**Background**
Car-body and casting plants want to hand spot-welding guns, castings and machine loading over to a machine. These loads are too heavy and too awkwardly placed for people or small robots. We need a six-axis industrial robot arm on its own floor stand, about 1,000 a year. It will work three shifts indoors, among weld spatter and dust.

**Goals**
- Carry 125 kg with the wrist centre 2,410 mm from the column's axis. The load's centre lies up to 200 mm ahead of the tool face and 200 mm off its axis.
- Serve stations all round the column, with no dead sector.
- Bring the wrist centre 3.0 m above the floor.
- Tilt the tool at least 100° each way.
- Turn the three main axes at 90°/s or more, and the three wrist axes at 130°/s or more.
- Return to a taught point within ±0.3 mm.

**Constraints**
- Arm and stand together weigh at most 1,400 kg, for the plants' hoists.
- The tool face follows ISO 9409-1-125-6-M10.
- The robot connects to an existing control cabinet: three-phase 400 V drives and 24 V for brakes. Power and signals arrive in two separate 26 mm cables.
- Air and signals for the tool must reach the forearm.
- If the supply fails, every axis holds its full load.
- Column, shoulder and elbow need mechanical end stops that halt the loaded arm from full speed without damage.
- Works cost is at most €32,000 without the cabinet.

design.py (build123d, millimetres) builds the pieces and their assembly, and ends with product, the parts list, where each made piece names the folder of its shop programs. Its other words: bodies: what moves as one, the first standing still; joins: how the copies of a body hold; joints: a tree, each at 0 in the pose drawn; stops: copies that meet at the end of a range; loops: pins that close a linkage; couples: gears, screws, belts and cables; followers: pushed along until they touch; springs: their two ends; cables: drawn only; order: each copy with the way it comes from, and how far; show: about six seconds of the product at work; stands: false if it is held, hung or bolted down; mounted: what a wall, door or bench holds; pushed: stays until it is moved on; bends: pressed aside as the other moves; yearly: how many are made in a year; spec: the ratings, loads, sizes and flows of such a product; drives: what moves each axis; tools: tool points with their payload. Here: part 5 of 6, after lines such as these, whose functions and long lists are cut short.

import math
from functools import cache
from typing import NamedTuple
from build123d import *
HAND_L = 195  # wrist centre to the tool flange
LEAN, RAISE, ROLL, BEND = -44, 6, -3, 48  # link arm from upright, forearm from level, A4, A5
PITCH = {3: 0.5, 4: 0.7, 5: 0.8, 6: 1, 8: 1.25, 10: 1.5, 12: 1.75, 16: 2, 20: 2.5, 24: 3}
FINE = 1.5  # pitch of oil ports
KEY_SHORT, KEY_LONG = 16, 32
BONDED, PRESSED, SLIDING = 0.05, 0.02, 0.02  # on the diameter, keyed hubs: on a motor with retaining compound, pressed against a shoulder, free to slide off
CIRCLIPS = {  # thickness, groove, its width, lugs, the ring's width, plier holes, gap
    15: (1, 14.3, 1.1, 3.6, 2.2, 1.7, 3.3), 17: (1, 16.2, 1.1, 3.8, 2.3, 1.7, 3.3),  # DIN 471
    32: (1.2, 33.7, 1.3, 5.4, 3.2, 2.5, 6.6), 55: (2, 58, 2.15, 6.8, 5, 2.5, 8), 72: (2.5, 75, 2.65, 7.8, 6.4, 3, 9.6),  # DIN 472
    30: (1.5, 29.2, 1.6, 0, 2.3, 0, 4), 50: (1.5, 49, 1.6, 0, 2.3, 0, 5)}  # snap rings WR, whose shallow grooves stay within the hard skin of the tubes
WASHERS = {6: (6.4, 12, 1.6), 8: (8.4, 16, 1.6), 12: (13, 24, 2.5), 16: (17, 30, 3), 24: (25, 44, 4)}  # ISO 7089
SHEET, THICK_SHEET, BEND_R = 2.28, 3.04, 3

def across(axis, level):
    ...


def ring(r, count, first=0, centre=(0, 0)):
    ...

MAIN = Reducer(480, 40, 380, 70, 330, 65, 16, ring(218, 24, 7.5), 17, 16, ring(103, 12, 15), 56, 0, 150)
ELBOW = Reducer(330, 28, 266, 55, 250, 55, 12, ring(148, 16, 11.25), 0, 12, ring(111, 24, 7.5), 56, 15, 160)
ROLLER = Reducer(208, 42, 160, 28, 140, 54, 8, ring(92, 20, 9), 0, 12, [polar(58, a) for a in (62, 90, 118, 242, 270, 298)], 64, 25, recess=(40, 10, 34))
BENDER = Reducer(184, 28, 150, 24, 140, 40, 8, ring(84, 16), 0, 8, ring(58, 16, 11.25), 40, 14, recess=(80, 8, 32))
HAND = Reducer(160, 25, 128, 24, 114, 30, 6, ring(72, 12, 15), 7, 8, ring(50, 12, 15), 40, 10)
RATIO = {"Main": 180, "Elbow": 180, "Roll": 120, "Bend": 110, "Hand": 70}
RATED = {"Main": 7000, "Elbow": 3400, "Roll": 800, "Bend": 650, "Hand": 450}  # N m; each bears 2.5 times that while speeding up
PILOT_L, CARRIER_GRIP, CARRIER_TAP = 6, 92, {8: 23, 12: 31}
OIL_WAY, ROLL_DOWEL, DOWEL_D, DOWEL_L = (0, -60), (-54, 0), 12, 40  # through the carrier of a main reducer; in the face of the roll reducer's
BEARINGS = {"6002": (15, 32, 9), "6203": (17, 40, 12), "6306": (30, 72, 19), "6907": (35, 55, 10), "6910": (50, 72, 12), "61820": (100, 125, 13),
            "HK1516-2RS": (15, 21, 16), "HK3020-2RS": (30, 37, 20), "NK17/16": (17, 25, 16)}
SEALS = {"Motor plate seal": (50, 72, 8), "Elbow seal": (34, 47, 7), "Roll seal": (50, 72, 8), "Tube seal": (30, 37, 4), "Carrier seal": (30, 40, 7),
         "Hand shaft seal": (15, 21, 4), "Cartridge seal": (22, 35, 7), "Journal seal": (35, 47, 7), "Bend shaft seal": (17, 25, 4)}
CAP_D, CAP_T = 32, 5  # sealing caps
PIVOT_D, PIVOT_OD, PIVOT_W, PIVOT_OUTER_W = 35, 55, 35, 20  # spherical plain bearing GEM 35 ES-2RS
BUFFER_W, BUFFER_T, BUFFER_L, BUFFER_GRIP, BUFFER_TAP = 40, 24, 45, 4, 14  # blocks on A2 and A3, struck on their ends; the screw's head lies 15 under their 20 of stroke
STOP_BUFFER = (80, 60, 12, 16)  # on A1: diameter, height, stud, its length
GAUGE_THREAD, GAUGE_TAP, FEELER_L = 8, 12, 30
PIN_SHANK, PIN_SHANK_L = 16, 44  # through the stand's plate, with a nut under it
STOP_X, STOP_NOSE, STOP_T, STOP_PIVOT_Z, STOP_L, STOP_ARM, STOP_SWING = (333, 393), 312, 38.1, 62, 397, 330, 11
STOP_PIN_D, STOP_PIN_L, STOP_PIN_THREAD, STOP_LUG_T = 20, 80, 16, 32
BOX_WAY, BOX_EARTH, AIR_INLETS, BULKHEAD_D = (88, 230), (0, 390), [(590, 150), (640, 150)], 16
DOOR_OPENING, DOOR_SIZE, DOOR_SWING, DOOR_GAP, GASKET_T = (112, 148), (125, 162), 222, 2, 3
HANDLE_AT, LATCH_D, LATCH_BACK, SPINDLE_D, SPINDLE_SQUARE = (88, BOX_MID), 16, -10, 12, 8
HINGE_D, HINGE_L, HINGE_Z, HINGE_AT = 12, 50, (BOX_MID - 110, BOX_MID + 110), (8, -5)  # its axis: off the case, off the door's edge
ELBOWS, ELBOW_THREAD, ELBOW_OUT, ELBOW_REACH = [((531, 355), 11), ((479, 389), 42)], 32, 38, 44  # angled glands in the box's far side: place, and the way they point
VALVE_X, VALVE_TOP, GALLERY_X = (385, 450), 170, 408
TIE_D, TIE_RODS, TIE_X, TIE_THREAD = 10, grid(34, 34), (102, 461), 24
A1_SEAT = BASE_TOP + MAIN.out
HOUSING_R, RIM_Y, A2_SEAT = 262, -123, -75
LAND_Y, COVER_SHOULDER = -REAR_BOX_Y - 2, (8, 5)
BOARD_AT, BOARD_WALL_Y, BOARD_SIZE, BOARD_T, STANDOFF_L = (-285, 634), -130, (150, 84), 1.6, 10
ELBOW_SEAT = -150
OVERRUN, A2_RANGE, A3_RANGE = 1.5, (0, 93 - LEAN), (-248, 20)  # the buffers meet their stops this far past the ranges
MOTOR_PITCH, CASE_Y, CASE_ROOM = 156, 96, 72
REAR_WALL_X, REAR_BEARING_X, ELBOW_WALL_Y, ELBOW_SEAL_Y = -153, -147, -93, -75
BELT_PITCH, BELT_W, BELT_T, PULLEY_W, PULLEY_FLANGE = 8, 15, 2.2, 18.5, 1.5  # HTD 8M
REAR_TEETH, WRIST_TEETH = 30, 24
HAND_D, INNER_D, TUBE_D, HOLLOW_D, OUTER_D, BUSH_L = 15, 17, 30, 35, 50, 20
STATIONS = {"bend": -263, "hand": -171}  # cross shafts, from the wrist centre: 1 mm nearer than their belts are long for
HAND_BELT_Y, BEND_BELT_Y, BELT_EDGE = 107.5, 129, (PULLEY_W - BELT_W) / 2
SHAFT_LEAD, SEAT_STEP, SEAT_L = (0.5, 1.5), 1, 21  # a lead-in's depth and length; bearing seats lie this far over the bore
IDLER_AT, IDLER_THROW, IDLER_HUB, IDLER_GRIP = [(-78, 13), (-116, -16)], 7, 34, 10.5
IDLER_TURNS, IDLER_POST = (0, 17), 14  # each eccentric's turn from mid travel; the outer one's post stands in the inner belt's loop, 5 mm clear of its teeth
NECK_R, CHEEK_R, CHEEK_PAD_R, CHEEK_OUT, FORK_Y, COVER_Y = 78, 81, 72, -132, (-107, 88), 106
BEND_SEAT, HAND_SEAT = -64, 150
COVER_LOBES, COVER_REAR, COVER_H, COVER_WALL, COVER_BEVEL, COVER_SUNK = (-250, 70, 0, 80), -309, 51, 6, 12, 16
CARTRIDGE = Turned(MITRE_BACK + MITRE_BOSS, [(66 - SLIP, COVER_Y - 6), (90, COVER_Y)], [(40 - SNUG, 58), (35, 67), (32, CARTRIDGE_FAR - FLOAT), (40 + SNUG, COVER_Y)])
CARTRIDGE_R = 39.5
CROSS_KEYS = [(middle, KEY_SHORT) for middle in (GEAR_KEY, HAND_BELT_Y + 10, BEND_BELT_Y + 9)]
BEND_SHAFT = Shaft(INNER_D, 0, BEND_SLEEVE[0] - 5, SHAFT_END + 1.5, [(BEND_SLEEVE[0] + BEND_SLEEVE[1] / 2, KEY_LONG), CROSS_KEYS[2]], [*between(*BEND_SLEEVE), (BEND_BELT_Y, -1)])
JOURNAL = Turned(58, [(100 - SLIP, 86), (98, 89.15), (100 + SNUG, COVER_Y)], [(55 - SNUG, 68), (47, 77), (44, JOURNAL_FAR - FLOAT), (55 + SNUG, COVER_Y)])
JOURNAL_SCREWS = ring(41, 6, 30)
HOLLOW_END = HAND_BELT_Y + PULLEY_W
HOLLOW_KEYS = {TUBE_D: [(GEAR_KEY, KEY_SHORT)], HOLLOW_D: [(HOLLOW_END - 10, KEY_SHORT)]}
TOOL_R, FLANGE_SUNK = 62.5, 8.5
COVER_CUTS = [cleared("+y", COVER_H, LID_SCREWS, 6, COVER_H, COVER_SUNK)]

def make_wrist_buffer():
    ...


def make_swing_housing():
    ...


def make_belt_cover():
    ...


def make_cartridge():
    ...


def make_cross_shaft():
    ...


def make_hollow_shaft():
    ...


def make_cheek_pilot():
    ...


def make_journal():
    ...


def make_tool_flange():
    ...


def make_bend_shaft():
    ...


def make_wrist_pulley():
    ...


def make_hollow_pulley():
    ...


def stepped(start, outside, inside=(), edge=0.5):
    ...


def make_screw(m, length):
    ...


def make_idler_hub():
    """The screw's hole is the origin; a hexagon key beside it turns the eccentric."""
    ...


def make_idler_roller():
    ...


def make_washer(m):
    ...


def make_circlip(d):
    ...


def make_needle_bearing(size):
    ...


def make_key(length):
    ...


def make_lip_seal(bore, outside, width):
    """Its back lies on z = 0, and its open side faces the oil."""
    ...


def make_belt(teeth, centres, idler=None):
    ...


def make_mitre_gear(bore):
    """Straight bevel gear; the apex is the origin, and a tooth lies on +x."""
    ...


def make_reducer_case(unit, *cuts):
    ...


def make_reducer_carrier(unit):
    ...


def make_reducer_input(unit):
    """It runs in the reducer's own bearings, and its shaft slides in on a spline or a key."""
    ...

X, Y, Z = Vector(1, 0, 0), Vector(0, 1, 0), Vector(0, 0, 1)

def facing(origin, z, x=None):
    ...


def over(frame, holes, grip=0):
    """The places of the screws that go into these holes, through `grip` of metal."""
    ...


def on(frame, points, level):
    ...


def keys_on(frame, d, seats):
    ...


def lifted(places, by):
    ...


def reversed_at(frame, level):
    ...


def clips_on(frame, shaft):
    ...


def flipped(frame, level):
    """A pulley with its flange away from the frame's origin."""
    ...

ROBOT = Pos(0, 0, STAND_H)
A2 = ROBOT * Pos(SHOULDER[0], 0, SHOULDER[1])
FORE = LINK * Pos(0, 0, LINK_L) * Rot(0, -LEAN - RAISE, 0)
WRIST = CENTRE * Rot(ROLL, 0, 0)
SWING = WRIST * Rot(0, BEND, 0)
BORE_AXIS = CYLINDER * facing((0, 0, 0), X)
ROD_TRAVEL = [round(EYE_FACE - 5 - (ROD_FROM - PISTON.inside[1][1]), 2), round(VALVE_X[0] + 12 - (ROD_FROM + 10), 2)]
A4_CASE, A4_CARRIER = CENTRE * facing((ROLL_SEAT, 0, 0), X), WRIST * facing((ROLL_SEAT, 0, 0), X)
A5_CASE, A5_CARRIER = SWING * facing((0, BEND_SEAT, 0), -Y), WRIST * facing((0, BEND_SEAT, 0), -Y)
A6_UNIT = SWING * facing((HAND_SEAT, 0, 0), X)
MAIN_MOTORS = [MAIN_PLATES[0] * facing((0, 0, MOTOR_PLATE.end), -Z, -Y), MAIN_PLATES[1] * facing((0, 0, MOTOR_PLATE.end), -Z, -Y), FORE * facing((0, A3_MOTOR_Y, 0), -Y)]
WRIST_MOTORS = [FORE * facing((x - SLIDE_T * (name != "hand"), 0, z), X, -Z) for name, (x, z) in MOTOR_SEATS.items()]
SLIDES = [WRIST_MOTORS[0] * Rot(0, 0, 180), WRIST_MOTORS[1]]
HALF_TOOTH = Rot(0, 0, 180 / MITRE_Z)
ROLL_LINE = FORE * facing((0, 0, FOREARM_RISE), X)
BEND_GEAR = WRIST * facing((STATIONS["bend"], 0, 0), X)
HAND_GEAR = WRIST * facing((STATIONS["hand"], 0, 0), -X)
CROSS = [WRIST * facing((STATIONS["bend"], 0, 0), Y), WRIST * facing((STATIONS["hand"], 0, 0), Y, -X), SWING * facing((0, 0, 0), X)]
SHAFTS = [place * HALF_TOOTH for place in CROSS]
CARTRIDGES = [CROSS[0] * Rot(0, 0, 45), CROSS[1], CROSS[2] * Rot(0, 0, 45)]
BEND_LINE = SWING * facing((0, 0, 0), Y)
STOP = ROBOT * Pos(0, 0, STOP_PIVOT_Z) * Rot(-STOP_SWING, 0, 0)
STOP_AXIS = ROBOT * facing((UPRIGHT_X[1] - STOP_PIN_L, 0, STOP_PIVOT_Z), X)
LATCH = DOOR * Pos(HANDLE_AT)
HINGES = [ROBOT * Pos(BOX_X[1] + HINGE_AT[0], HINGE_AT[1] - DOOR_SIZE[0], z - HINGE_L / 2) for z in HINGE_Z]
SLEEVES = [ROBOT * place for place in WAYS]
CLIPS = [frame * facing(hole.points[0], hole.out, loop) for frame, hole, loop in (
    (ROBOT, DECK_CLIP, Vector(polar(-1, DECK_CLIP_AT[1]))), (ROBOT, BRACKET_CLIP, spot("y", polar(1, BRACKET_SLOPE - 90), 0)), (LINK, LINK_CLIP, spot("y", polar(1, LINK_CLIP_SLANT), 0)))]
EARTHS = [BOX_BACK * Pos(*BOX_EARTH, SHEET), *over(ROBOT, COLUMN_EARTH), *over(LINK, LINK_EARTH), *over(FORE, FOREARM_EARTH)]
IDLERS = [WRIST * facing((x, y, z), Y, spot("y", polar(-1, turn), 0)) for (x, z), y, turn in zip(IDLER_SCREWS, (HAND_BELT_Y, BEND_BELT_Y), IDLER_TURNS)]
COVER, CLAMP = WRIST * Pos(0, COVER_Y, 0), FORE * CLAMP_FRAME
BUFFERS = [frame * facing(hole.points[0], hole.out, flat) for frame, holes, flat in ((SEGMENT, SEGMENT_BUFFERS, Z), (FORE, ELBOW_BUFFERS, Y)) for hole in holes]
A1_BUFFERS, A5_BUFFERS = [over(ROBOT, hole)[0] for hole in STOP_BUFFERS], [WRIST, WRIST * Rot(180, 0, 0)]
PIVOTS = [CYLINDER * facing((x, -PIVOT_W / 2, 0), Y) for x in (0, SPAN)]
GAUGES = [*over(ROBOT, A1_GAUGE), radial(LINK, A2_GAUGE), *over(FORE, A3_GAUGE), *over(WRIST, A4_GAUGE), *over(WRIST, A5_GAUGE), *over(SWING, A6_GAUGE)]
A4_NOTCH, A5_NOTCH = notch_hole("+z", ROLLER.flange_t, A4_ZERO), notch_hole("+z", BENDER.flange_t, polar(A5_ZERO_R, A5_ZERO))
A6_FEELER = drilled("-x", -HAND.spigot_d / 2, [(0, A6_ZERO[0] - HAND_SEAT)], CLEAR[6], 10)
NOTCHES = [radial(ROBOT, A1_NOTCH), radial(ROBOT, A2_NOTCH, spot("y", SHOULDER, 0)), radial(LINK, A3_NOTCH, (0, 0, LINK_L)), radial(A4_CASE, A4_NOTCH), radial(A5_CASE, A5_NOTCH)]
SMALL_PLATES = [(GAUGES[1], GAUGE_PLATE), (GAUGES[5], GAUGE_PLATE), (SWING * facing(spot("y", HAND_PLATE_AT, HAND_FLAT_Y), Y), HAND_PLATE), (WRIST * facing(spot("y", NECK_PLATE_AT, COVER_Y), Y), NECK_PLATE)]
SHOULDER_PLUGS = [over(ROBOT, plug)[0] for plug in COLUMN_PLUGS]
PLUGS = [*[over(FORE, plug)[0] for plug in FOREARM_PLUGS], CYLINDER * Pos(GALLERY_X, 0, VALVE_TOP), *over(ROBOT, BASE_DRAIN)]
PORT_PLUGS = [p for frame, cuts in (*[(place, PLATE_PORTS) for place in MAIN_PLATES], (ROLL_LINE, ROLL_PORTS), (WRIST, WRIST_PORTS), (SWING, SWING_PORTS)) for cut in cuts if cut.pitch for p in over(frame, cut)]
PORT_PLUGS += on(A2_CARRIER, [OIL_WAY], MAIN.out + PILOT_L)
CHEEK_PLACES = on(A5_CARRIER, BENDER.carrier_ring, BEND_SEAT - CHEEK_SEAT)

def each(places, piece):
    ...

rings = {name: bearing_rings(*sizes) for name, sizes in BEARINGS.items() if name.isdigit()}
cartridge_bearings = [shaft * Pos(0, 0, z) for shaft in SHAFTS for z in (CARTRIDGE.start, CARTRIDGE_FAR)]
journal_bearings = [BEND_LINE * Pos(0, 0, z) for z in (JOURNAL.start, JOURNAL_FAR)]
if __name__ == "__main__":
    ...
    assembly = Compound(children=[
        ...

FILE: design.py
        *each([BEND_GEAR, BEND_LINE], make_mitre_gear(TUBE_D)),  # Tube mitre gear
        *each(SHAFTS, make_mitre_gear(INNER_D)),  # Shaft mitre gear
        HAND_GEAR * make_mitre_gear(HAND_D),  # Hand mitre gear-1
        *each(CARTRIDGES, make_cartridge()),  # Gear cartridge
        *each([p for place in CARTRIDGES for p in on(place, ring(CARTRIDGE_R, 4), COVER_Y)], make_screw(5, 16)),  # Cartridge screw
        *each(cartridge_bearings, rings["6203"][0]),  # Cartridge inner ring
        *each(cartridge_bearings, rings["6203"][1]),  # Cartridge outer ring
        *each([reversed_at(place, CARTRIDGE.inside[1][1]) for place in CARTRIDGES], make_lip_seal(*SEALS["Cartridge seal"])),  # Cartridge seal
        *each(SHAFTS, make_cross_shaft()),  # Cross shaft
        *each([keys_on(shaft, INNER_D, CROSS_KEYS)[0] for shaft in SHAFTS], make_key(KEY_SHORT)),  # Gear key
        *each([keys_on(SHAFTS[k], INNER_D, CROSS_KEYS)[seat] for k, seat in ((0, 2), (1, 1), (2, 1), (2, 2))], make_key(KEY_SHORT)),  # Output key
        SHAFTS[0] * stepped(COVER_Y, [(22, BEND_BELT_Y)], [(INNER_D + SLIDING, BEND_BELT_Y)], 0.3),  # Pulley spacer-1
        SHAFTS[1] * stepped(COVER_Y, [(24, HAND_BELT_Y)], [(INNER_D + 0.1, HAND_BELT_Y)], 0),  # Pulley shim-1
        SHAFTS[2] * Pos(0, 0, COVER_Y) * make_circlip(INNER_D),  # Cross shaft circlip-1
        *each([SHAFTS[0] * Pos(0, 0, BEND_BELT_Y), flipped(SHAFTS[1], HAND_BELT_Y), flipped(BEND_LINE, BEND_BELT_Y)], make_wrist_pulley()),  # Wrist pulley
        BEND_LINE * Pos(0, 0, HAND_BELT_Y) * make_hollow_pulley(),  # Hollow pulley-1

        WRIST * across("y", BEND_BELT_Y + BELT_EDGE + BELT_W) * make_belt(WRIST_TEETH, STATIONS["bend"], IDLER_AT[1]),  # Bend belt-1
        WRIST * across("y", HAND_BELT_Y + BELT_EDGE + BELT_W) * make_belt(WRIST_TEETH, STATIONS["hand"], IDLER_AT[0]),  # Hand belt-1
        *each(IDLERS, make_idler_hub()),  # Idler hub
        *each([place * Pos(IDLER_THROW, 0) for place in IDLERS], make_idler_roller()),  # Idler roller
        IDLERS[1] * Pos(0, 0, COVER_Y - BEND_BELT_Y) * stepped(0, [(IDLER_POST, BEND_BELT_Y - HAND_BELT_Y)], [(8.4, BEND_BELT_Y - HAND_BELT_Y)], 0.2),  # Idler spacer-1
        IDLERS[0] * Pos(0, 0, IDLER_GRIP) * make_screw(8, 30),  # Hand idler screw-1
        IDLERS[1] * Pos(0, 0, IDLER_GRIP) * make_screw(8, 50),  # Bend idler screw-1
        COVER * make_belt_cover(),  # Belt cover-1
        *each(over(COVER, COVER_CUTS[0], -COVER_SUNK), make_screw(6, 45)),  # Belt cover screw

        SWING * make_swing_housing(),  # Swing housing-1
        A5_CASE * make_reducer_case(BENDER, A5_NOTCH),  # Bend reducer case-1
        A5_CARRIER * make_reducer_carrier(BENDER),  # Bend reducer carrier-1
        A5_CASE * make_reducer_input(BENDER),  # Bend reducer input-1
        *each(on(A5_CASE, BENDER.case_ring, BENDER.flange_t), make_screw(8, 45)),  # Bend case screw
        *each(CHEEK_PLACES, make_washer(8)),  # Cheek washer
        *each(lifted(CHEEK_PLACES, WASHERS[8][2]), make_screw(8, 40)),  # Cheek screw
        WRIST * facing((0, 0, 0), Y) * make_cheek_pilot(),  # Cheek pilot-1
        *each(A5_BUFFERS, make_wrist_buffer()),  # Wrist buffer
        BEND_LINE * make_journal(),  # Journal-1
        *each(on(BEND_LINE, JOURNAL_SCREWS, COVER_Y - 7), make_screw(6, 55)),  # Journal screw
        BEND_LINE * Pos(0, 0, COVER_Y - 13) * rings["61820"][0],  # Cheek inner ring-1
        BEND_LINE * Pos(0, 0, COVER_Y - 13) * rings["61820"][1],  # Cheek outer ring-1
        *each(journal_bearings, rings["6907"][0]),  # Journal inner ring
        *each(journal_bearings, rings["6907"][1]),  # Journal outer ring
        BEND_LINE * make_hollow_shaft(),  # Hollow shaft-1
        reversed_at(BEND_LINE, JOURNAL.inside[1][1]) * make_lip_seal(*SEALS["Journal seal"]),  # Journal seal-1
        BEND_LINE * Pos(0, 0, HOLLOW_END - SEAT_L) * make_needle_bearing("NK17/16"),  # Bend shaft bearing-1
        reversed_at(BEND_LINE, HOLLOW_END) * make_lip_seal(*SEALS["Bend shaft seal"]),  # Bend shaft seal-1
        BEND_LINE * make_bend_shaft(),  # Bend shaft-1
        *each(clips_on(BEND_LINE, BEND_SHAFT), make_circlip(INNER_D)),  # Bend shaft circlip
        keys_on(BEND_LINE, INNER_D, BEND_SHAFT.keys)[0] * make_key(KEY_LONG),  # Long key-1
        *each([p for d, seats in (*HOLLOW_KEYS.items(), (INNER_D, BEND_SHAFT.keys[1:])) for p in keys_on(BEND_LINE, d, seats)], make_key(KEY_SHORT)),  # Bend axis key
        A6_UNIT * make_reducer_case(HAND, A6_FEELER),  # Hand reducer case-1
        A6_UNIT * make_reducer_carrier(HAND),  # Hand reducer carrier-1
        A6_UNIT * HALF_TOOTH * make_reducer_input(HAND),  # Hand reducer input-1
        *each(on(A6_UNIT, HAND.case_ring, HAND.flange_t - HAND.sunk), make_screw(6, 30)),  # Hand case screw
        CROSS[2] * make_tool_flange(),  # Tool flange-1
        *each(on(CROSS[2], HAND.carrier_ring, HAND_L - FLANGE_SUNK), make_screw(8, 20)),  # Flange screw
    ])


# ---------------------------------------------------------------- the product
ORANGE, BLACK, GREY = "#ec6410 paint", "#1b1b1d paint", "#77787a paint"
S235, C45, SHAFTING, CHROME_MOLY, CASE_STEEL = "mild steel S235", "steel C45", "hardened shaft steel", "alloy steel 42CrMo4", "case-hardening steel 16MnCr5"
A356, BAR_ALLOY, IRON, DC01, WEAR_PLATE = "aluminium A356", "aluminium 6061-T6", "ductile iron", "steel DC01", "wear steel 450 HB"
STEEL, RUST = "bright steel", "#5b4a3e paint"
MADE = {
    "Stand plate": (S235, RUST), "Leg web": (S235, RUST), "Leg flange": (S235, RUST), "Stand foot": (S235, RUST), "Base": (IRON, ORANGE), "Drum shell": (DC01, BLACK), "Drum bead": (S235, BLACK),
    "Trailing stop": (WEAR_PLATE, "blackened steel"), "Box case": (DC01, BLACK), "Box side": (DC01, BLACK), "Box floor": (DC01, BLACK), "Box lid": (DC01, GREY), "Box back": (DC01, BLACK), "Box door": (DC01, BLACK),
    "Plug tray": (DC01, BLACK), "Column": (A356, ORANGE), "Stop segment": (C45, "blackened steel"), "Motor plate": (BAR_ALLOY, ORANGE), "Main pinion": (CASE_STEEL, STEEL),
    "Column cover": (DC01, ORANGE), "Resolver board": ("FR4", "green"), "Link arm": (A356, ORANGE), "Window plate": (DC01, "#3a3b3a paint"), "Cable plate": (DC01, "#c4c2c4 paint"),
    "Rear eye": (IRON, BLACK), "Barrel": ("structural steel S355", BLACK), "Valve block": (C45, BLACK), "Gland": ("phosphor bronze", "bronze"), "Tie rod": (CHROME_MOLY, "blackened steel"),
    "Piston": ("phosphor bronze", "bronze"), "Piston rod": (SHAFTING, "chrome"), "Rod eye": (IRON, BLACK), "Accumulator strap": (S235, BLACK), "Pivot pin": (CHROME_MOLY, ORANGE), "Eye cap": (BAR_ALLOY, BLACK),
    "Forearm": (A356, ORANGE), "Elbow pinion": (CASE_STEEL, STEEL), "Motor pulley": (C45, STEEL), "Roll pulley": (C45, STEEL), "Bend pulley": (C45, STEEL), "Coupling": (C45, STEEL),
    "Roll tube": (SHAFTING, STEEL), "Bend tube": (SHAFTING, STEEL), "Hand shaft": (SHAFTING, STEEL), "Motor guard": (A356, BLACK), "Equipment rail": (DC01, "#4c4749 paint"), "Conduit clamp": (A356, ORANGE),
    "Roll housing": (BAR_ALLOY, ORANGE), "Wrist body": (A356, ORANGE), "Gear cartridge": (C45, STEEL), "Cross shaft": (CHROME_MOLY, STEEL), "Wrist pulley": (C45, STEEL), "Hollow pulley": (C45, STEEL),
    "Belt cover": (A356, ORANGE), "Swing housing": (A356, ORANGE), "Journal": (C45, STEEL), "Hollow shaft": (CHROME_MOLY, STEEL), "Bend shaft": (SHAFTING, STEEL), "Tool flange": (CHROME_MOLY, "blackened steel"),
    "Lug pin": (CHROME_MOLY, ORANGE), "Stop dog": (CHROME_MOLY, "blackened steel"), "Zero notch": (CHROME_MOLY, STEEL), "Motor slide": (S235, "blackened steel"), "Cheek pilot": (BAR_ALLOY, ORANGE),
    "Tray end": (DC01, BLACK), "Tray cover": (DC01, GREY), "Plate bar": (S235, "blackened steel"), "Wrist buffer": ("rubber NBR", "black rubber"),
    "Gauge plate": (DC01, ORANGE), "Neck plate": (DC01, ORANGE), "Hand plate": (DC01, ORANGE), "Segment sleeve": (C45, STEEL), "Drum strap": (DC01, BLACK)}
SCREWS = {  # ISO 4762, class 10.9, torqued with thread locker; flanges round oil get liquid gasket; screws under SPRAYED are touched in with the robot's paint
    "Stop screw": "M16x40", "Earth screw": "M6x12", "Tongue screw": "M5x10", "Hand idler screw": "M8x30", "Bend idler screw": "M8x50", "Belt motor screw": "M10x20", "Slide screw": "M8x25",
    "Drum screw": "M6x12", "Buffer screw": "M6x16", "Box screw": "M8x20", "Tie screw": "M5x12", "Bar screw": "M5x10", "Column case screw": "M16x50", "Shoulder case screw": "M16x50", "Segment screw": "M16x75",
    "Base carrier screw": "M16x120", "Link carrier screw": "M16x120", "Motor plate screw": "M10x45", "Main motor screw": "M12x35", "Board screw": "M3x6", "Cable plate screw": "M6x16",
    "Piston screw": "M20x40", "Strap screw": "M8x16", "Wrist motor screw": "M10x30", "Rail screw": "M10x20", "Rail stud": "M6x25", "Clamp screw": "M8x35", "Wrist body screw": "M12x160",
    "Cartridge screw": "M5x16", "Belt cover screw": "M6x45", "Journal screw": "M6x55", "Hand case screw": "M6x30", "Flange screw": "M8x20", "Clip screw": "M8x12"}
SPRAYED = {"Elbow screw": "M12x60", "Pivot screw": "M16x110", "Elbow case screw": "M12x50", "Guard screw": "M8x80", "Roll case screw": "M8x150",
           "Bend case screw": "M8x45", "Cheek screw": "M8x40", "Plate screw": "M4x8"}


def bought(name, grams, finish=STEEL, material="steel", **more):
    return {"bought": name, "material": material, "finish": finish, "grams": grams, **more}


def thread(male, d, start, end, pitch=0, at=(0, 0)):
    return {"male": male, "d": d, "pitch": pitch or PITCH[d], "from": [*at, start], "to": [*at, end]}


def reducer_pieces(name, kind, unit, grams, finish):
    text = f"{kind} reducer with main bearings and output seal, {RATIO[name]} to 1, {RATED[name]} N m"
    oil_way = [thread(False, 10, unit.out + PILOT_L, unit.out - 6, 1, OIL_WAY)]
    threads = oil_way if unit is MAIN else [thread(False, unit.carrier_screw, unit.out, unit.out - CARRIER_TAP[unit.carrier_screw], at=p) for p in unit.carrier_ring]
    return {f"{name} reducer case": bought(text, grams[0], finish), f"{name} reducer carrier": bought(text, grams[1], "blackened steel", threads=threads), f"{name} reducer input": bought(text, grams[2])}


def motor_pieces(name, text, grams):
    return {f"{name} {part}": bought(text, g, finish) for part, g, finish in zip(("motor", "rotor", "brake", "resolver"), grams, (BLACK, STEEL, "blackened steel", "copper"))}


def bearing_pieces(name, text, grams):
    return {f"{name} inner ring": bought(text, round(0.4 * grams), material="bearing steel"), f"{name} outer ring": bought(text, round(0.6 * grams), material="bearing steel")}


def ball_bearing(name, size, grams):
    """Clearance C3 leaves play in a bearing whose rings are both pressed."""
    return bearing_pieces(name, "deep groove ball bearing {}-2RS C3, {} x {} x {}".format(size, *BEARINGS[size]), grams)


def soft(name, grams, material="rubber NBR", finish="black rubber", **more):
    return bought(name, grams, finish, material, **more)


PIECES = {
    **{name: {"folder": name.lower().replace(" ", "_"), "material": material, "finish": finish} for name, (material, finish) in MADE.items()},
    **{name: {"bought": "ISO4762 " + size, "finish": "blackened steel"} for name, size in SCREWS.items()},
    **{name: {"bought": "ISO4762 " + size, "finish": ORANGE} for name, size in SPRAYED.items()},
    **{name: bought(f"{kind} locating pin 20 x 50, head f7, shank 16 h6 with M16", grams, ORANGE, threads=[thread(True, PIN_SHANK, -PIN_SHANK_L / 2, -PIN_SHANK_L)])
       for name, kind, grams in (("Base pin", "round", 190), ("Sword pin", "flattened", 150))},
    "Pin nut": {"bought": "ISO4032 M16"},
    "Base stud": {"bought": "ROD M24x80", "finish": ORANGE}, "Base nut": {"bought": "ISO4032 M24", "finish": ORANGE}, "Base washer": {"bought": "ISO7089 M24", "finish": ORANGE}, "Base bolt": {"bought": "ISO4017 M24x60", "finish": ORANGE},
    "Tie nut": {"bought": "ISO4032 M10", "finish": "blackened steel"}, "Rod stud": {"bought": "ROD M20x60"}, "Pinion set screw": {"bought": "ISO4026 M6x8", "finish": "blackened steel"}, "Rod set screw": {"bought": "ISO4026 M6x8", "finish": "blackened steel"}, "Drum washer": {"bought": "ISO7089 M6", "finish": "blackened steel"},
    **{name: {"bought": f"ISO7089 M{m}", "finish": finish} for name, m, finish in (  # 300 HV: they keep the pressure on the aluminium under 200 MPa
        ("Lug washer", 16, ORANGE), ("Elbow washer", 12, ORANGE), ("Wrist body washer", 12, "blackened steel"), ("Cheek washer", 8, ORANGE), ("Slide washer", 8, "blackened steel"))},
    "Wrist dowel": {"bought": f"ISO2338 {DOWEL_D}x{DOWEL_L}"}, "Lug screw": {"bought": "ISO4017 M16x100", "finish": ORANGE}, "Jack screw": {"bought": "ISO4017 M5x30"}, "Jack nut": {"bought": "ISO4032 M5"},
    "Stud nut": {"bought": "ISO4032 M6"}, "Bulkhead nut": {"bought": "ISO4035 M16x1.5"}, "Latch nut": {"bought": "ISO4035 M16x1.5"},
    **reducer_pieces("Main", "two-stage cycloidal", MAIN, (38000, 40000, 900), "blackened steel"),
    **reducer_pieces("Elbow", "two-stage cycloidal", ELBOW, (11000, 24000, 1000), ORANGE),
    **reducer_pieces("Roll", "hollow cycloidal", ROLLER, (6500, 6000, 450), ORANGE),
    **reducer_pieces("Bend", "cycloidal", BENDER, (2700, 5500, 300), ORANGE),
    **reducer_pieces("Hand", "cycloidal", HAND, (2900, 3500, 270), ORANGE),
    **motor_pieces("Main", "AC servo motor 400 V 5 kW 3000 rpm, 22 N m at stall, 60 N m peak, with 24 V spring brake of 36 N m, resolver and thermistor", (16000, 6500, 2000, 500)),
    **motor_pieces("Wrist", "AC servo motor 400 V 2 kW 3000 rpm, 8 N m at stall, 22 N m peak, with 24 V spring brake of 12 N m, resolver and thermistor", (6200, 2400, 900, 300)),
    **ball_bearing("Roll tube", "6910", 130), **ball_bearing("Bend tube", "6306", 350), **ball_bearing("Hand shaft", "6002", 30), **ball_bearing("Cartridge", "6203", 65),
    **ball_bearing("Cheek", "61820", 310), **ball_bearing("Journal", "6907", 75),
    **{name: bought("{} {}, {} x {} x {}".format(kind, size, *BEARINGS[size]), grams, material="bearing steel") for name, kind, size, grams in (
        ("Tube bearing", "sealed and greased drawn cup needle bearing", "HK3020-2RS", 38), ("Shaft bearing", "sealed and greased drawn cup needle bearing", "HK1516-2RS", 15), ("Bend shaft bearing", "needle bearing", "NK17/16", 24))},
    **{name: bought("{} {} x {:g}, groove {:g} x {:g}".format(kind, d, *CIRCLIPS[d]), grams, "blackened steel", "spring steel", flexible=True) for kind, sizes in (
        ("shaft snap ring WR", (("Roll tube circlip", OUTER_D, 4.2), ("Bend tube circlip", TUBE_D, 2.6))),
        ("shaft circlip DIN 471", (("Hand shaft circlip", HAND_D, 0.7), ("Bend shaft circlip", INNER_D, 0.8), ("Cross shaft circlip", INNER_D, 0.8))),
        ("bore circlip DIN 472", (("Forearm circlip", 72, 19), ("Pivot circlip", PIVOT_OD, 8.3), ("Throat circlip", CAP_D, 2.5)))) for name, d, grams in sizes},
    **bearing_pieces("Pivot", "sealed spherical plain bearing GEM 35 ES-2RS, 35 x 55 x 35", 250),
    "Tube mitre gear": bought("hardened mitre gear, module 2, 30 teeth, bore 30 with keyway", 190), "Shaft mitre gear": bought("hardened mitre gear, module 2, 30 teeth, bore 17 with keyway", 200),
    "Hand mitre gear": bought("hardened mitre gear, module 2, 30 teeth, bore 15 with keyway", 190),
    **{name: bought("parallel key DIN6885 A 5 x 5 x 16", 3) for name in ("Drive key", "Gear key", "Output key", "Bend axis key")}, "Long key": bought("parallel key DIN6885 A 5 x 5 x 32", 6),
    "Steady bush": bought("sintered bronze bush 15 x 20 x 20", 18, "bronze", "sintered bronze"), "Bearing shim": bought("shim ring DIN988 56 x 72 x 1", 12),
    "Pulley spacer": bought("hardened spacer sleeve 17 x 22 x 23", 27), "Pulley shim": bought("shim ring DIN988 17 x 24 x 1.5", 2.6),
    **{name: bought("eccentric tension pulley HTD 8M, 24 teeth, on a sealed ball bearing, M8", grams) for name, grams in (("Idler hub", 120), ("Idler roller", 210))},
    "Idler spacer": bought("spacer sleeve 8.4 x 14 x 21.5", 17, "zinc steel"), "Bonded seal": bought("bonded seal M20, 20.7 x 28 x 1.5, nitrile, 400 bar", 3, "zinc steel"),
    "Grommet": soft("rubber grommet for a 63 mm hole, 63 x 53, 2.3 mm panel", 17), "Cable sleeve": soft("flanged rubber cable sleeve 63 x 53 x 24", 38),
    "Lead seal": soft("split rubber cable grommet 63 x 24 for four leads, 9 and 13 mm", 95),
    **{name: soft("self-adhesive foam gasket strip 10 x 3", grams, "EPDM foam") for name, grams in (("Door gasket", 6), ("Cover gasket", 4))},
    **{name: soft(f"high-power timing belt HTD 8M CXP, 15 wide, for 900 N, endless, {BELT_PITCH * (teeth + round(2 * centres / BELT_PITCH))} long", 55, "rubber CR")
       for name, teeth, centres in (("Motor belt", REAR_TEETH, MOTOR_PITCH), ("Bend belt", WRIST_TEETH, -STATIONS["bend"]), ("Hand belt", WRIST_TEETH, -STATIONS["hand"]))},
    **{name: soft(f"radial shaft seal {bore} x {outside} x {width}", round((outside ** 2 - bore ** 2) * width / 750), "rubber FKM") for name, (bore, outside, width) in SEALS.items()},
    "Rod seal": soft("polyurethane rod seal 32 x 42 x 8", 4, "TPU"), "Piston seal": soft("polyurethane piston seal 53 x 63 x 8", 6, "TPU"),
    "Barrel seal": {"bought": "ORING 70x3", "material": "rubber NBR"}, "Gland seal": {"bought": "ORING 51x3", "material": "rubber NBR"},
    "Bellows": soft("rod bellows 44 / 48 x 104, 12 folds, with two gauze vents and two band clips", 220, "rubber CR"),
    "Stop buffer": soft("polyurethane stop buffer {} x {} on a steel plate, stud M{} x {}".format(*STOP_BUFFER), 460, "TPU", threads=[thread(True, STOP_BUFFER[2], 0, -STOP_BUFFER[3])]),
    "Buffer": soft(f"polyurethane block buffer {BUFFER_W} x {BUFFER_T} x {BUFFER_L}, 95 Shore A, on a steel plate, for M6", 72, "TPU"),
    "Neck cap": soft("rubber-covered sealing cap 62 x 8", 25, finish="#55554c rubber"), "Sealing cap": soft("rubber-covered sealing cap 32 x 5", 5),
    "Grease nipple": bought("grease nipple M6, DIN 71412 A, straight", 3, "zinc steel", threads=[thread(True, 6, 0, -5.5)]),
    "Air coupling": bought("quick coupling plug and socket for 10 mm hose", 95, "nickel", "brass"),
    "Accumulator": bought("bladder accumulator 3.5 litres, 250 bar, nitrogen 85 bar, port M22x1.5 with sealing ring", 8500, BLACK, threads=[{"male": True, "d": 22, "pitch": FINE, "from": [VALVE_X[0], 0, 0], "to": [VALVE_X[0] + 14, 0, 0]}]),
    "Gauge": bought("pressure gauge 63, 250 bar, back entry M12x1.5 with sealing ring", 170, "stainless steel", threads=[thread(True, 12, 0, -12, FINE)]),
    "Gauge dial": bought("pressure gauge 63, 250 bar, back entry M12x1.5 with sealing ring", 10, "white paint"),
    "Safety valve": bought("safety valve cartridge 160 bar, M20x1.5 with sealing ring", 300, "zinc steel", threads=[thread(True, 20, 0, -14, FINE)]),
    "Test coupling": bought("test and filling coupling with cap, M12x1.5 with sealing ring", 60, "zinc steel", threads=[thread(True, 12, 0, -12, FINE)]),
    "Breather": bought("breather plug with sintered filter, M20x1.5", 90, "zinc steel", threads=[thread(True, 20, 0, -14, FINE)]),
    "Shoulder plug": bought("magnetic taper screw plug DIN906 M20x1.5, coated with thread sealant", 20, "blackened steel", threads=[thread(True, 20, 0, -10, FINE)]),
    "Oil plug": bought("magnetic screw plug DIN908 M20x1.5 with sealing ring", 45, "blackened steel", threads=[thread(True, 20, 0, -14, FINE)]),
    "Port plug": bought("taper screw plug DIN906 M10x1", 4, "blackened steel", threads=[thread(True, 10, 0, -8, 1)]),
    "Air bulkhead": bought("push-in bulkhead coupling for 10 mm hose, M16x1.5", 45, "nickel", "brass", threads=[thread(True, BULKHEAD_D, 0, -16, FINE)]),
    "Zeroing cartridge": bought("gauge cartridge with sprung feeler, cap and sealing ring, M8", 20, "zinc steel", threads=[thread(True, GAUGE_THREAD, 0, -10)]),
    "Conduit clip": bought("rubber-lined pipe clip DIN 3016, 53 x 25, for M8", 70, "black rubber"),
    "Stop pin": bought("shoulder screw ISO7379 20 x 80, M16", 300, "blackened steel", threads=[thread(True, STOP_PIN_THREAD, 0, -22)]),
    "Column cover screw": bought("hexagon socket shoulder screw {} x {}, M6".format(*COVER_SHOULDER), 7, ORANGE, threads=[thread(True, 6, 0, -9)]),
    "Standoff": bought("hexagon standoff M3 x 10, male and female", 2, "brass", "brass", threads=[thread(True, 3, 0, -6), thread(False, 3, STANDOFF_L, STANDOFF_L - 7)]),
    "Power connector": bought("heavy cable plug size 32A with hood, gland and two inserts on a tail of 26 mm cable, 500 V, contacts to 40 A", 480, BLACK, "aluminium"),
    "Signal connector": bought("heavy cable plug size 32A with hood, gland and two signal inserts on a tail of 26 mm cable, 50 V, contacts to 10 A", 480, "#6b675c paint", "aluminium"),
    "Cable gland": bought("angled cable gland M32x1.5 with a strain-relief clamp of six jaws, for 26 mm cable", 70, "black plastic", "PA6", threads=[thread(True, ELBOW_THREAD, 0, -13, FINE)]),
    "Gland nut": bought("lock nut M32x1.5 for a cable gland", 14, "nickel", "brass", threads=[thread(False, ELBOW_THREAD, 0, 5, FINE)]),
    **{name: bought("cable tie 4.8 x 1.3 with a screw eye for M5", 2, "black plastic", "PA6") for name in ("Coupling tie", "Hose tie")},
    "Hose fitting": bought("push-in fitting for 10 mm hose, M10 with sealing ring", 22, "nickel", "brass", threads=[thread(True, 10, 0, -8)]),
    "Field plug": bought("round tool connector with M8 holder", 260, "nickel", "brass", threads=[thread(True, 8, 0, -12)]),
    **{name: bought("weld-on hinge 12 x 50", 20, BLACK, S235) for name in ("Hinge pin", "Hinge socket")},
    "Latch housing": bought("quarter-turn latch with L-handle and friction spring, M16x1.5", 30, "chrome", "zinc", threads=[thread(True, LATCH_D, SHEET, LATCH_BACK, FINE)]),
    "Door handle": bought("quarter-turn latch with L-handle and friction spring, M16x1.5", 135, "chrome", "zinc", threads=[thread(False, 5, LATCH_BACK - 2, LATCH_BACK + 8)]),
    "Latch tongue": bought("cranked cam 37 for a quarter-turn latch, square 8", 25, "zinc steel")}
PIECES["Tie rod"]["threads"] = [thread(True, TIE_D, TIE_X[0], TIE_X[0] + TIE_THREAD), thread(True, TIE_D, TIE_X[1] - TIE_THREAD, TIE_X[1])]


def n(name, first=1, last=0):
    """Copies of a piece: n("Pin") is the first, n("Pin", 3) the third, n("Pin", 1, 4) the first four."""
    return [f"{name}-{k}" for k in range(first, (last or first) + 1)]


def one(*names):
    return [name + "-1" for name in names]


def motor(size, k):
    return [f"{size} {part}-{k}" for part in ("motor", "brake", "resolver")]


def reducer(name, k=1):
    return [f"{name} reducer {part}-{k}" for part in ("case", "carrier", "input")]


def bearing(name, k=1):
    return [f"{name} inner ring-{k}", f"{name} outer ring-{k}"]


def cartridge_fixed(k):
    return n("Gear cartridge", k) + n("Cartridge seal", k) + n("Cartridge screw", 4 * k - 3, 4 * k) + n("Cartridge outer ring", 2 * k - 1, 2 * k)


def cartridge_turning(k):
    return [f"{name}-{k}" for name in ("Cross shaft", "Shaft mitre gear", "Gear key", "Output key")] + n("Cartridge inner ring", 2 * k - 1, 2 * k)


def at(frame, x=0, y=0, z=0):
    return [round(v, 3) for v in (frame * Pos(x, y, z)).position]


def toward(frame, vector):
    return [round(v, 6) for v in (frame * Pos(vector)).position - frame.position]


BODIES = {
    "base": one("Base"),
    "trailing stop": one("Trailing stop"),
    "door": one("Box door", "Latch housing", "Latch nut") + n("Hinge socket", 1, 2),
    "latch": one("Door handle", "Latch tongue", "Tongue screw"),
    "column": one("Column", "Stop segment", "Column cover", "Cover gasket", "Resolver board", "Pivot inner ring", "Pivot pin", "Pivot screw", "Stop dog", "Lead seal") + n("Main reducer case", 1, 2) + n("Column case screw", 1, 24)
    + n("Shoulder case screw", 1, 18) + n("Segment sleeve", 1, 6) + n("Segment screw", 1, 6) + n("Motor plate", 1, 2) + n("Motor plate seal", 1, 2) + n("Motor plate screw", 1, 16) + motor("Main", 1) + motor("Main", 2)
    + n("Main motor screw", 1, 8) + n("Column cover screw", 1, 4) + n("Standoff", 1, 6) + n("Board screw", 1, 6) + n("Shoulder plug", 1, 2) + n("Zeroing cartridge", 1)
    + n("Port plug", 1, 4) + n("Cable sleeve", 1, 2) + n("Conduit clip", 1, 2) + n("Clip screw", 1, 2) + n("Earth screw", 2) + n("Stop screw", 1, 4) + n("Buffer", 1, 2) + n("Buffer screw", 1, 2) + n("Zero notch", 2),
    "A1 rotor": one("Main rotor", "Main pinion", "Pinion set screw", "Main reducer input"),
    "A2 rotor": ["Main rotor-2", "Main pinion-2", "Pinion set screw-2", "Main reducer input-2"],
    "link arm": one("Link arm", "Window plate", "Cable plate", "Plate bar", "Lug washer", "Elbow reducer carrier", "Lug pin", "Lug screw") + ["Main reducer carrier-2", "Pivot inner ring-2", "Earth screw-3"]
    + n("Link carrier screw", 1, 12) + n("Cable plate screw", 1, 2) + n("Bar screw", 1, 2) + n("Elbow screw", 1, 24) + n("Elbow washer", 1, 24)
    + n("Zeroing cartridge", 2) + n("Gauge plate", 1) + n("Plate screw", 1, 2) + n("Zero notch", 3) + n("Port plug", 13) + n("Conduit clip", 3) + n("Clip screw", 3),
    "cylinder": one("Rear eye", "Barrel", "Barrel seal", "Valve block", "Gland", "Gland seal", "Rod seal", "Bellows", "Accumulator", "Accumulator strap", "Gauge", "Gauge dial", "Safety valve", "Breather",
                    "Pivot outer ring", "Pivot circlip", "Eye cap", "Grease nipple") + n("Tie rod", 1, 4) + n("Tie nut", 1, 4) + n("Strap screw", 1, 2) + n("Test coupling", 1, 2) + n("Oil plug", 3),
    "rod": one("Piston", "Piston seal", "Bonded seal", "Piston screw", "Piston rod", "Rod stud", "Rod eye", "Rod set screw") + n("Pivot outer ring", 2) + n("Pivot circlip", 2) + n("Grease nipple", 2),
    "forearm": one("Forearm", "Elbow reducer case", "Elbow seal", "Roll tube outer ring", "Equipment rail", "Conduit clamp", "Roll housing", "Roll seal", "Roll reducer case", "Forearm circlip")
    + n("Elbow case screw", 1, 16) + motor("Main", 3) + n("Main motor screw", 9, 12) + motor("Wrist", 1) + motor("Wrist", 2) + motor("Wrist", 3) + n("Wrist motor screw", 1, 4) + n("Motor belt", 1, 2)
    + n("Motor guard", 1, 2) + n("Guard screw", 1, 4) + n("Rail screw", 1, 2) + n("Rail stud", 1, 2) + n("Clamp screw", 1, 2) + n("Roll case screw", 1, 20) + n("Buffer", 3, 4) + n("Buffer screw", 3, 4)
    + n("Belt motor screw", 1, 8) + n("Motor slide", 1, 2) + n("Slide washer", 1, 8) + n("Slide screw", 1, 8) + n("Jack screw", 1, 4) + n("Jack nut", 1, 4) + n("Sealing cap", 1, 2)
    + n("Stud nut", 1, 2) + n("Earth screw", 4) + n("Port plug", 5, 6) + n("Oil plug", 1, 2) + n("Zeroing cartridge", 3) + n("Zero notch", 4) + one("Field plug", "Air coupling", "Coupling tie", "Hose tie", "Hose fitting") + n("Tie screw", 1, 2),
    "A3 rotor": ["Main rotor-3", "Elbow pinion-1", "Pinion set screw-3", "Elbow reducer input-1"],
    "A4 rotor": one("Wrist rotor", "Motor pulley"),
    "roll tube": one("Roll tube", "Roll pulley", "Roll tube inner ring", "Roll tube circlip", "Tube bearing", "Tube seal", "Roll reducer input") + n("Drive key", 1, 2),
    "wrist": one("Wrist body", "Roll reducer carrier", "Bend reducer carrier", "Bend tube outer ring", "Cheek outer ring", "Neck cap", "Bend belt", "Hand belt", "Belt cover") + n("Wrist body screw", 1, 6)
    + one("Bearing shim", "Idler spacer", "Hand idler screw", "Bend idler screw", "Carrier seal", "Wrist dowel", "Hand shaft outer ring", "Throat circlip", "Cheek pilot", "Neck plate") + n("Idler hub", 1, 2)
    + cartridge_fixed(1) + cartridge_fixed(2) + n("Belt cover screw", 1, 13) + n("Cheek screw", 1, 16) + n("Cheek washer", 1, 16) + n("Wrist body washer", 1, 6)
    + n("Sealing cap", 3, 4) + n("Port plug", 7, 8) + n("Zeroing cartridge", 4, 5) + n("Wrist buffer", 1, 2) + n("Plate screw", 7, 8),
    "hand idler": n("Idler roller", 1),
    "bend idler": n("Idler roller", 2),
    "A5 rotor": ["Wrist rotor-2", "Motor pulley-2"],
    "bend tube": one("Bend tube", "Bend pulley", "Bend tube inner ring", "Tube mitre gear", "Steady bush", "Hand shaft seal") + n("Shaft bearing", 1, 2) + n("Bend tube circlip", 1, 5) + n("Drive key", 3, 4),
    "bend cross shaft": cartridge_turning(1) + one("Wrist pulley", "Pulley spacer"),
    "hand shaft": ["Hand shaft-1", "Coupling-1", "Wrist rotor-3", "Hand mitre gear-1", "Hand shaft inner ring-1"] + n("Hand shaft circlip", 1, 3) + n("Drive key", 5),
    "hand cross shaft": cartridge_turning(2) + n("Wrist pulley", 2) + one("Pulley shim"),
    "swing housing": one("Swing housing", "Bend reducer case", "Journal", "Journal seal", "Cheek inner ring", "Hand reducer case", "Hand plate") + n("Bend case screw", 1, 16) + n("Journal screw", 1, 6) + n("Journal outer ring", 1, 2)
    + cartridge_fixed(3) + n("Hand case screw", 1, 12) + n("Zeroing cartridge", 6) + n("Zero notch", 5) + n("Gauge plate", 2) + n("Plate screw", 3, 6) + n("Port plug", 9, 12),
    "bend shaft": ["Bend shaft-1", "Bend reducer input-1", "Wrist pulley-3", "Long key-1", "Bend axis key-3"] + n("Bend shaft circlip", 1, 3),
    "hollow shaft": ["Hollow shaft-1", "Hollow pulley-1", "Tube mitre gear-2", "Bend shaft bearing-1", "Bend shaft seal-1"] + n("Journal inner ring", 1, 2) + n("Bend axis key", 1, 2),
    "hand input": cartridge_turning(3) + one("Hand reducer input", "Cross shaft circlip") + n("Output key", 4),
    "flange": one("Tool flange", "Hand reducer carrier") + n("Flange screw", 1, 12)}


def joined(kind, *pairs):
    return [[a if a[-1].isdigit() else a + "-1", b if b[-1].isdigit() else b + "-1", kind] for a, b in pairs]


JOINS = [
    *joined("weld", *[(leg, other) for k in (1, 2, 3, 4) for leg in n("Leg web", k) + n("Leg flange", 2 * k - 1, 2 * k) for other in ("Stand plate", f"Stand foot-{k}")],  # fillet welds
            *[(f"Leg flange-{k}", f"Leg web-{(k + 1) // 2}") for k in range(1, 9)], ("Tray cover", "Plug tray"),
            *[(f"Drum bead-{k}", f"Drum shell-{k}") for k in (1, 2)], ("Box side", "Box case"), ("Box floor", "Box case"), ("Box lid", "Box case"), ("Box back", "Box case"), ("Plug tray", "Box lid"),
            ("Tray end-1", "Plug tray"), ("Tray end-2", "Plug tray"), *[pair for k in (1, 2) for pair in ((f"Hinge pin-{k}", "Box case"), (f"Hinge socket-{k}", "Box door"))]),
    *joined("clamp", ("Cable gland-1", "Power connector"), ("Cable gland-2", "Signal connector")),  # each gland's nut squeezes its jaws onto the tail
    *joined("tie", ("Coupling tie", "Air coupling")),
    *joined("glue", ("Gauge dial", "Gauge")),  # the gauge is bought as one, with its dial under glass
    *joined("glue", ("Window plate", "Link arm"), ("Steady bush", "Bend tube"), ("Door gasket", "Box case"), ("Cover gasket", "Column"),
            ("Main pinion-1", "Main rotor-1"), ("Main pinion-2", "Main rotor-2"), ("Elbow pinion", "Main rotor-3"),  # keyed against the motor's shoulder with retaining compound; they come out with the motor
            ("Motor pulley-1", "Wrist rotor-1"), ("Motor pulley-2", "Wrist rotor-2"), ("Coupling", "Wrist rotor-3")),
    *joined("press", ("Roll pulley", "Roll tube"), ("Bend pulley", "Bend tube"), ("Tube mitre gear", "Bend tube"), ("Hand mitre gear", "Hand shaft"),  # keyed, and warmed on against a shoulder or circlip
            *[(f"Shaft mitre gear-{k}", f"Cross shaft-{k}") for k in (1, 2, 3)], *[(f"Wrist pulley-{k}", f"Cross shaft-{k}") for k in (1, 2)],
            ("Wrist pulley-3", "Bend shaft"), ("Hollow pulley", "Hollow shaft"), ("Tube mitre gear-2", "Hollow shaft")),
    *joined("press", *[(f"Motor plate seal-{k}", f"Motor plate-{k}") for k in (1, 2)], ("Elbow seal", "Forearm"), ("Roll seal", "Roll housing"), ("Tube seal", "Roll tube"), ("Carrier seal", "Roll reducer carrier"),
            ("Hand shaft seal", "Bend tube"), *[(f"Cartridge seal-{k}", f"Gear cartridge-{k}") for k in (1, 2, 3)], ("Journal seal", "Journal"), ("Bend shaft seal", "Hollow shaft"),
            *zip(n("Sealing cap", 1, 4), ("Forearm", "Forearm", "Wrist body", "Bend reducer carrier"))),

    *joined("press", ("Wrist dowel", "Roll reducer carrier"), ("Cheek pilot", "Wrist body"),
            *zip(n("Zero notch", 1, 5), ("Base", "Column", "Link arm", "Roll reducer case", "Bend reducer case")),
            *[(name, "Wrist body") for name in ("Neck cap", "Wrist buffer-1", "Wrist buffer-2")], *[(name, "Column") for name in ("Cable sleeve-1", "Cable sleeve-2", "Lead seal")], ("Piston seal", "Piston"), ("Gland", "Valve block"), ("Eye cap", "Rear eye"),
            ("Pivot outer ring-1", "Rear eye"), ("Pivot outer ring-2", "Rod eye"), ("Pivot inner ring-1", "Pivot pin"), ("Pivot inner ring-2", "Lug pin"),
            *[(f"{name} inner ring", name) for name in ("Roll tube", "Bend tube")],  # a light fit on ground stock, held endwise on both sides
            ("Tube bearing", "Roll tube"), ("Shaft bearing-1", "Bend tube"), ("Shaft bearing-2", "Bend tube"),
            ("Roll tube outer ring", "Forearm"), ("Bend tube outer ring", "Wrist body"), ("Hand shaft outer ring", "Wrist body"),
            *[(f"Cartridge outer ring-{2 * k - 1}", f"Gear cartridge-{k}") for k in (1, 2, 3)], *[(f"Cartridge inner ring-{k}", f"Cross shaft-{(k + 1) // 2}") for k in range(1, 7)],
            ("Cheek inner ring", "Journal"), ("Cheek outer ring", "Wrist body"), ("Journal outer ring", "Journal"),
            *[(name, "Hollow shaft") for name in ("Journal inner ring-1", "Journal inner ring-2", "Bend shaft bearing")])]


def hinge(name, parent, child, frame, level=0, limits=None, **more):
    return {"name": name, "type": "hinge", "on": parent, "moves": child, "at": at(frame, z=level), "axis": toward(frame, Z), **({"range": limits} if limits else {}), **more}


def spinner(name, parent, frame, level):
    return hinge(name, parent, name, frame, level)


JOINTS = [
    hinge("A1", "base", "column", ROBOT, A1_SEAT, [-365, 5]),
    hinge("A2", "column", "link arm", A2 * facing((0, A2_SEAT, 0), Y), 0, list(A2_RANGE)),
    hinge("A3", "link arm", "forearm", FORE * facing((0, ELBOW_SEAT, 0), Y), 0, list(A3_RANGE)),
    hinge("A4", "forearm", "wrist", A4_CASE, 0, [-350 - ROLL, 350 - ROLL]),
    hinge("A5", "wrist", "swing housing", BEND_LINE, 0, [-120 - BEND, 120 - BEND]),
    hinge("A6", "swing housing", "flange", A6_UNIT, 0, [-350, 350]),
    hinge("trailing stop", "base", "trailing stop", STOP_AXIS, 30, [0, 2 * STOP_SWING]),
    hinge("door", "base", "door", HINGES[0], HINGE_L / 2, [-DOOR_SWING, 0], after={"latch": 90}, holds_by=["Latch tongue-1", "Box case-1"]),
    hinge("latch", "door", "latch", LATCH, 0, holds_by=["Door handle-1", "Latch housing-1"]),
    hinge("cylinder", "column", "cylinder", PIVOTS[0], PIVOT_W / 2),
    {"name": "rod", "type": "slide", "on": "cylinder", "moves": "rod", "at": at(BORE_AXIS, z=VALVE_X[1]), "axis": toward(BORE_AXIS, Z), "range": ROD_TRAVEL},
    spinner("A1 rotor", "column", MAIN_MOTORS[0], -10), spinner("A2 rotor", "column", MAIN_MOTORS[1], -10), spinner("A3 rotor", "forearm", MAIN_MOTORS[2], -10),
    spinner("A4 rotor", "forearm", WRIST_MOTORS[0], -10), spinner("A5 rotor", "forearm", WRIST_MOTORS[1], -10), spinner("roll tube", "forearm", ROLL_LINE, REAR_BEARING_X + 6),
    spinner("bend tube", "wrist", BEND_GEAR, -46), spinner("bend cross shaft", "wrist", CROSS[0], 76), spinner("bend shaft", "swing housing", BEND_LINE, BEND_SEAT),
    spinner("hand shaft", "wrist", HAND_GEAR, 60),  # the A6 motor's rotor turns with it, but is borne by its own case on the forearm
    spinner("hand cross shaft", "wrist", CROSS[1], 76), spinner("hollow shaft", "swing housing", BEND_LINE, 82), spinner("hand input", "swing housing", CROSS[2], 76),
    *[spinner(name, "wrist", place * Pos(IDLER_THROW, 0), 10) for name, place in zip(("hand idler", "bend idler"), IDLERS)]]  # turned by their belts


def geared(follower, driver, name, k=1):
    return {"follows": follower, "drive": driver, "ratio": -RATIO[name], "between": [f"{name} reducer input-{k}", f"{name} reducer carrier-{k}"], "unit": True}


def mitred(follower, driver, *gears):
    return {"follows": follower, "drive": driver, "ratio": -1, "between": list(gears)}


def belted(follower, driver, belt, *pulleys):
    return {"follows": follower, "drive": driver, "between": list(pulleys), "belt": belt}


COUPLES = [  # a turn of A4 also carries the A5 and A6 shafts round, and one of A5 the A6 belt; the controller allows for it, and these ratios leave it out
    geared("A1 rotor", "A1", "Main"), geared("A2 rotor", "A2", "Main", 2), geared("A3 rotor", "A3", "Elbow"),
    geared("roll tube", "A4", "Roll"), belted("A4 rotor", "roll tube", "Motor belt-1", "Motor pulley-1", "Roll pulley-1"),
    geared("bend shaft", "A5", "Bend"), belted("bend cross shaft", "bend shaft", "Bend belt-1", "Wrist pulley-1", "Wrist pulley-3"),
    mitred("bend tube", "bend cross shaft", "Tube mitre gear-1", "Shaft mitre gear-1"), belted("A5 rotor", "bend tube", "Motor belt-2", "Motor pulley-2", "Bend pulley-1"),
    geared("hand input", "A6", "Hand"), mitred("hollow shaft", "hand input", "Tube mitre gear-2", "Shaft mitre gear-3"),
    belted("hand cross shaft", "hollow shaft", "Hand belt-1", "Wrist pulley-2", "Hollow pulley-1"), mitred("hand shaft", "hand cross shaft", "Hand mitre gear-1", "Shaft mitre gear-2")]


def drive(joint, size, k, torque, gear, efficiency, **more):
    """Stall and peak torque of the motor through the gearing, or what the reducer bears if that is less; 3,000 rpm is 18,000 degrees a second."""
    rated, peak = (round(min(t * RATIO[gear] * efficiency, share * RATED[gear])) for t, share in zip(torque, (1, 2.5)))
    return {"joint": joint, "by": [f"{size} motor-{k}", f"{size} rotor-{k}"], "rated": rated, "peak": peak, "speed": 18000 // RATIO[gear], "brake": True, **more}


DRIVES = [*[drive(f"A{k}", "Main", k, (22, 60), gear, 0.85) for k, gear in enumerate(("Main", "Main", "Elbow"), 1)],  # the counterbalance helps A2, and isn't counted here
          drive("A4", "Wrist", 1, (8, 22), "Roll", 0.8), drive("A5", "Wrist", 2, (8, 22), "Bend", 0.75, **{"with": "A4"}),
          drive("A6", "Wrist", 3, (8, 22), "Hand", 0.75, **{"with": "A4"})]  # the A6 motor turns with A5 as well


# ---------------------------------------------------------------- order of assembly
def put(names, frame=None, side=Z, travel=40):
    names = [names] if isinstance(names, str) else names
    names = [name if name[-1].isdigit() or name[0] == "@" else name + "-1" for name in names]
    return {"put": names, "from": toward(frame, side), "travel": travel} if frame else {"put": names}


def group(name, frame, side, travel, *steps):
    """What is built aside, and then put in as one."""
    return [{"group": name, "steps": [s for step in steps for s in (step if isinstance(step, list) else [step])]}, put("@" + name, frame, side, travel)]


def laid(name, how="threaded"):
    """Belts are laid on; a seal or grommet that is stretched or squeezed into its groove is called opened."""
    return {"put": [name + "-1" if not name[-1].isdigit() else name], "in_place": how}


def key_in(name, frame, back=0):
    """A key drops into its seat; inside a housing it comes along the shaft first."""
    return {"put": [name], "path": [toward(frame, X * 6), toward(frame, Z * -back)]} if back else put(name, frame, X, 10)


def motor_steps(size, k, wheel, place, travel, first=0):
    first = first or 4 * k - 3
    return [*group(f"{size} motor {k}".lower() + " set", place, -Z, travel, put([*motor(size, k), f"{size} rotor-{k}"]), put(wheel, place, Z, 70), [put(f"Pinion set screw-{k}", place, Y, 20)] * (size == "Main")),
            put(n(f"{size} motor screw", first, first + 3), place, -Z, 300)]


def slide_steps(k):
    """The pulley is hooked into the slack belt, and the jack screws then tension it."""
    place, four, two = SLIDES[k - 1], (4 * k - 3, 4 * k), (2 * k - 1, 2 * k)
    jacks = [step for j in two for step in group(f"jack {j} set", place, X, 20, put(f"Jack screw-{j}"), put(f"Jack nut-{j}", place, -X, 20))]
    return [laid(f"Motor belt-{k}"),
            *group(f"wrist motor {k} set", place, -Z, 130, put([*motor("Wrist", k), f"Wrist rotor-{k}"]), put(f"Motor pulley-{k}", place, Z, 70), put(f"Motor slide-{k}", place, Z, 70),
                   put(n("Belt motor screw", *four), place, -Z, 220), jacks),
            *[put(f"{name}-{j}", place, -Z, 60 if 3 <= j <= 6 else 240) for name in ("Slide washer", "Slide screw") for j in range(four[0], four[1] + 1)]]  # two go in from the side, in front of a socket


def cartridge_steps(k):
    line = SHAFTS[k - 1]
    return [*group(f"cartridge {k} set", line, Z, 140, put(f"Gear cartridge-{k}"), put(f"Cartridge seal-{k}", line, -Z), put(bearing("Cartridge", 2 * k - 1), line, -Z, 20),
                   put(f"Cross shaft-{k}", line, Z, 90), put(bearing("Cartridge", 2 * k), line, Z, 60), key_in(f"Gear key-{k}", line), put(f"Shaft mitre gear-{k}", line, -Z, 30),
                   put(("Pulley spacer", "Pulley shim", "Cross shaft circlip")[k - 1], line, Z, 50), [key_in(key, line) for key in n("Output key", k, k + (k == 3))]),
            put(n("Cartridge screw", 4 * k - 3, 4 * k), line, Z, 80)]


def plate_steps(name, k):
    place = SMALL_PLATES[k - 1][0]
    return [put(name, place), put(n("Plate screw", 2 * k - 1, 2 * k), place)]


def buffer_steps(k):
    return [put(f"Buffer-{k}", BUFFERS[k - 1], Z, 60), put(f"Buffer screw-{k}", BUFFERS[k - 1], Z, 60)]


def screwed_in(name, places, *numbers):
    return [put(f"{name}-{k}", places[k - 1], Z, 40) for k in numbers]


# Every fixed joint of an oil room is put together with anaerobic flange sealant, in a closed bead inside its screws: the reducers' case flanges, the motor plates,
# the roll housing, the wrist body on its carrier, the gear cartridges and the journal. On the main reducers' carriers the bead also rings each screw
ORDER = [
    put("Stand plate"), put(n("Leg web", 1, 4), ROBOT, -Z), put(n("Leg flange", 1, 8)[::2], ROBOT, Y), put(n("Leg flange", 1, 8)[1::2], ROBOT, -Y), put(n("Stand foot", 1, 4), ROBOT, -Z), put(["Base pin", "Sword pin", *n("Base stud", 1, 2)], ROBOT, Z, 50), put(n("Pin nut", 1, 2), ROBOT, -Z),
    put("Base", ROBOT, Z, 70), put(n("Base washer", 1, 6), ROBOT, Z, 500), put(n("Base bolt", 1, 6), ROBOT, Z, 560),
    *screwed_in("Stop buffer", A1_BUFFERS, 1, 2), put("Trailing stop", STOP, Z, 480), put("Stop pin", ROBOT, X, 190), *screwed_in("Oil plug", PLUGS, 4), *screwed_in("Zero notch", NOTCHES, 1),
    *group("column", ROBOT, Z, 120, put("Column"), put(reducer("Main", 1), ROBOT, -Z, 100), put(n("Column case screw", 1, 24), ROBOT, -Z, 100), put("Stop dog", ROBOT, -Z, 100), put(n("Stop screw", 1, 4), ROBOT, -Z, 130),
           put(reducer("Main", 2), ROBOT, -Y, 400), put(n("Shoulder case screw", 1, 18), ROBOT, -Y, 100), put(n("Segment sleeve", 1, 6), ROBOT, -Y),
           group("segment", ROBOT, -Y, 40, put("Stop segment"), buffer_steps(1), buffer_steps(2)), put(n("Segment screw", 1, 6), ROBOT, -Y, 100),
           screwed_in("Shoulder plug", SHOULDER_PLUGS, 1, 2), screwed_in("Port plug", PORT_PLUGS, 13), screwed_in("Zeroing cartridge", GAUGES, 1), screwed_in("Zero notch", NOTCHES, 2),
           screwed_in("Cable sleeve", SLEEVES, 1, 2), screwed_in("Conduit clip", CLIPS, 1), screwed_in("Clip screw", CLIPS, 1), put("Lead seal", ROBOT, Y), screwed_in("Earth screw", EARTHS, 2)),
    put(n("Base carrier screw", 1, 12), ROBOT, Z, 700),
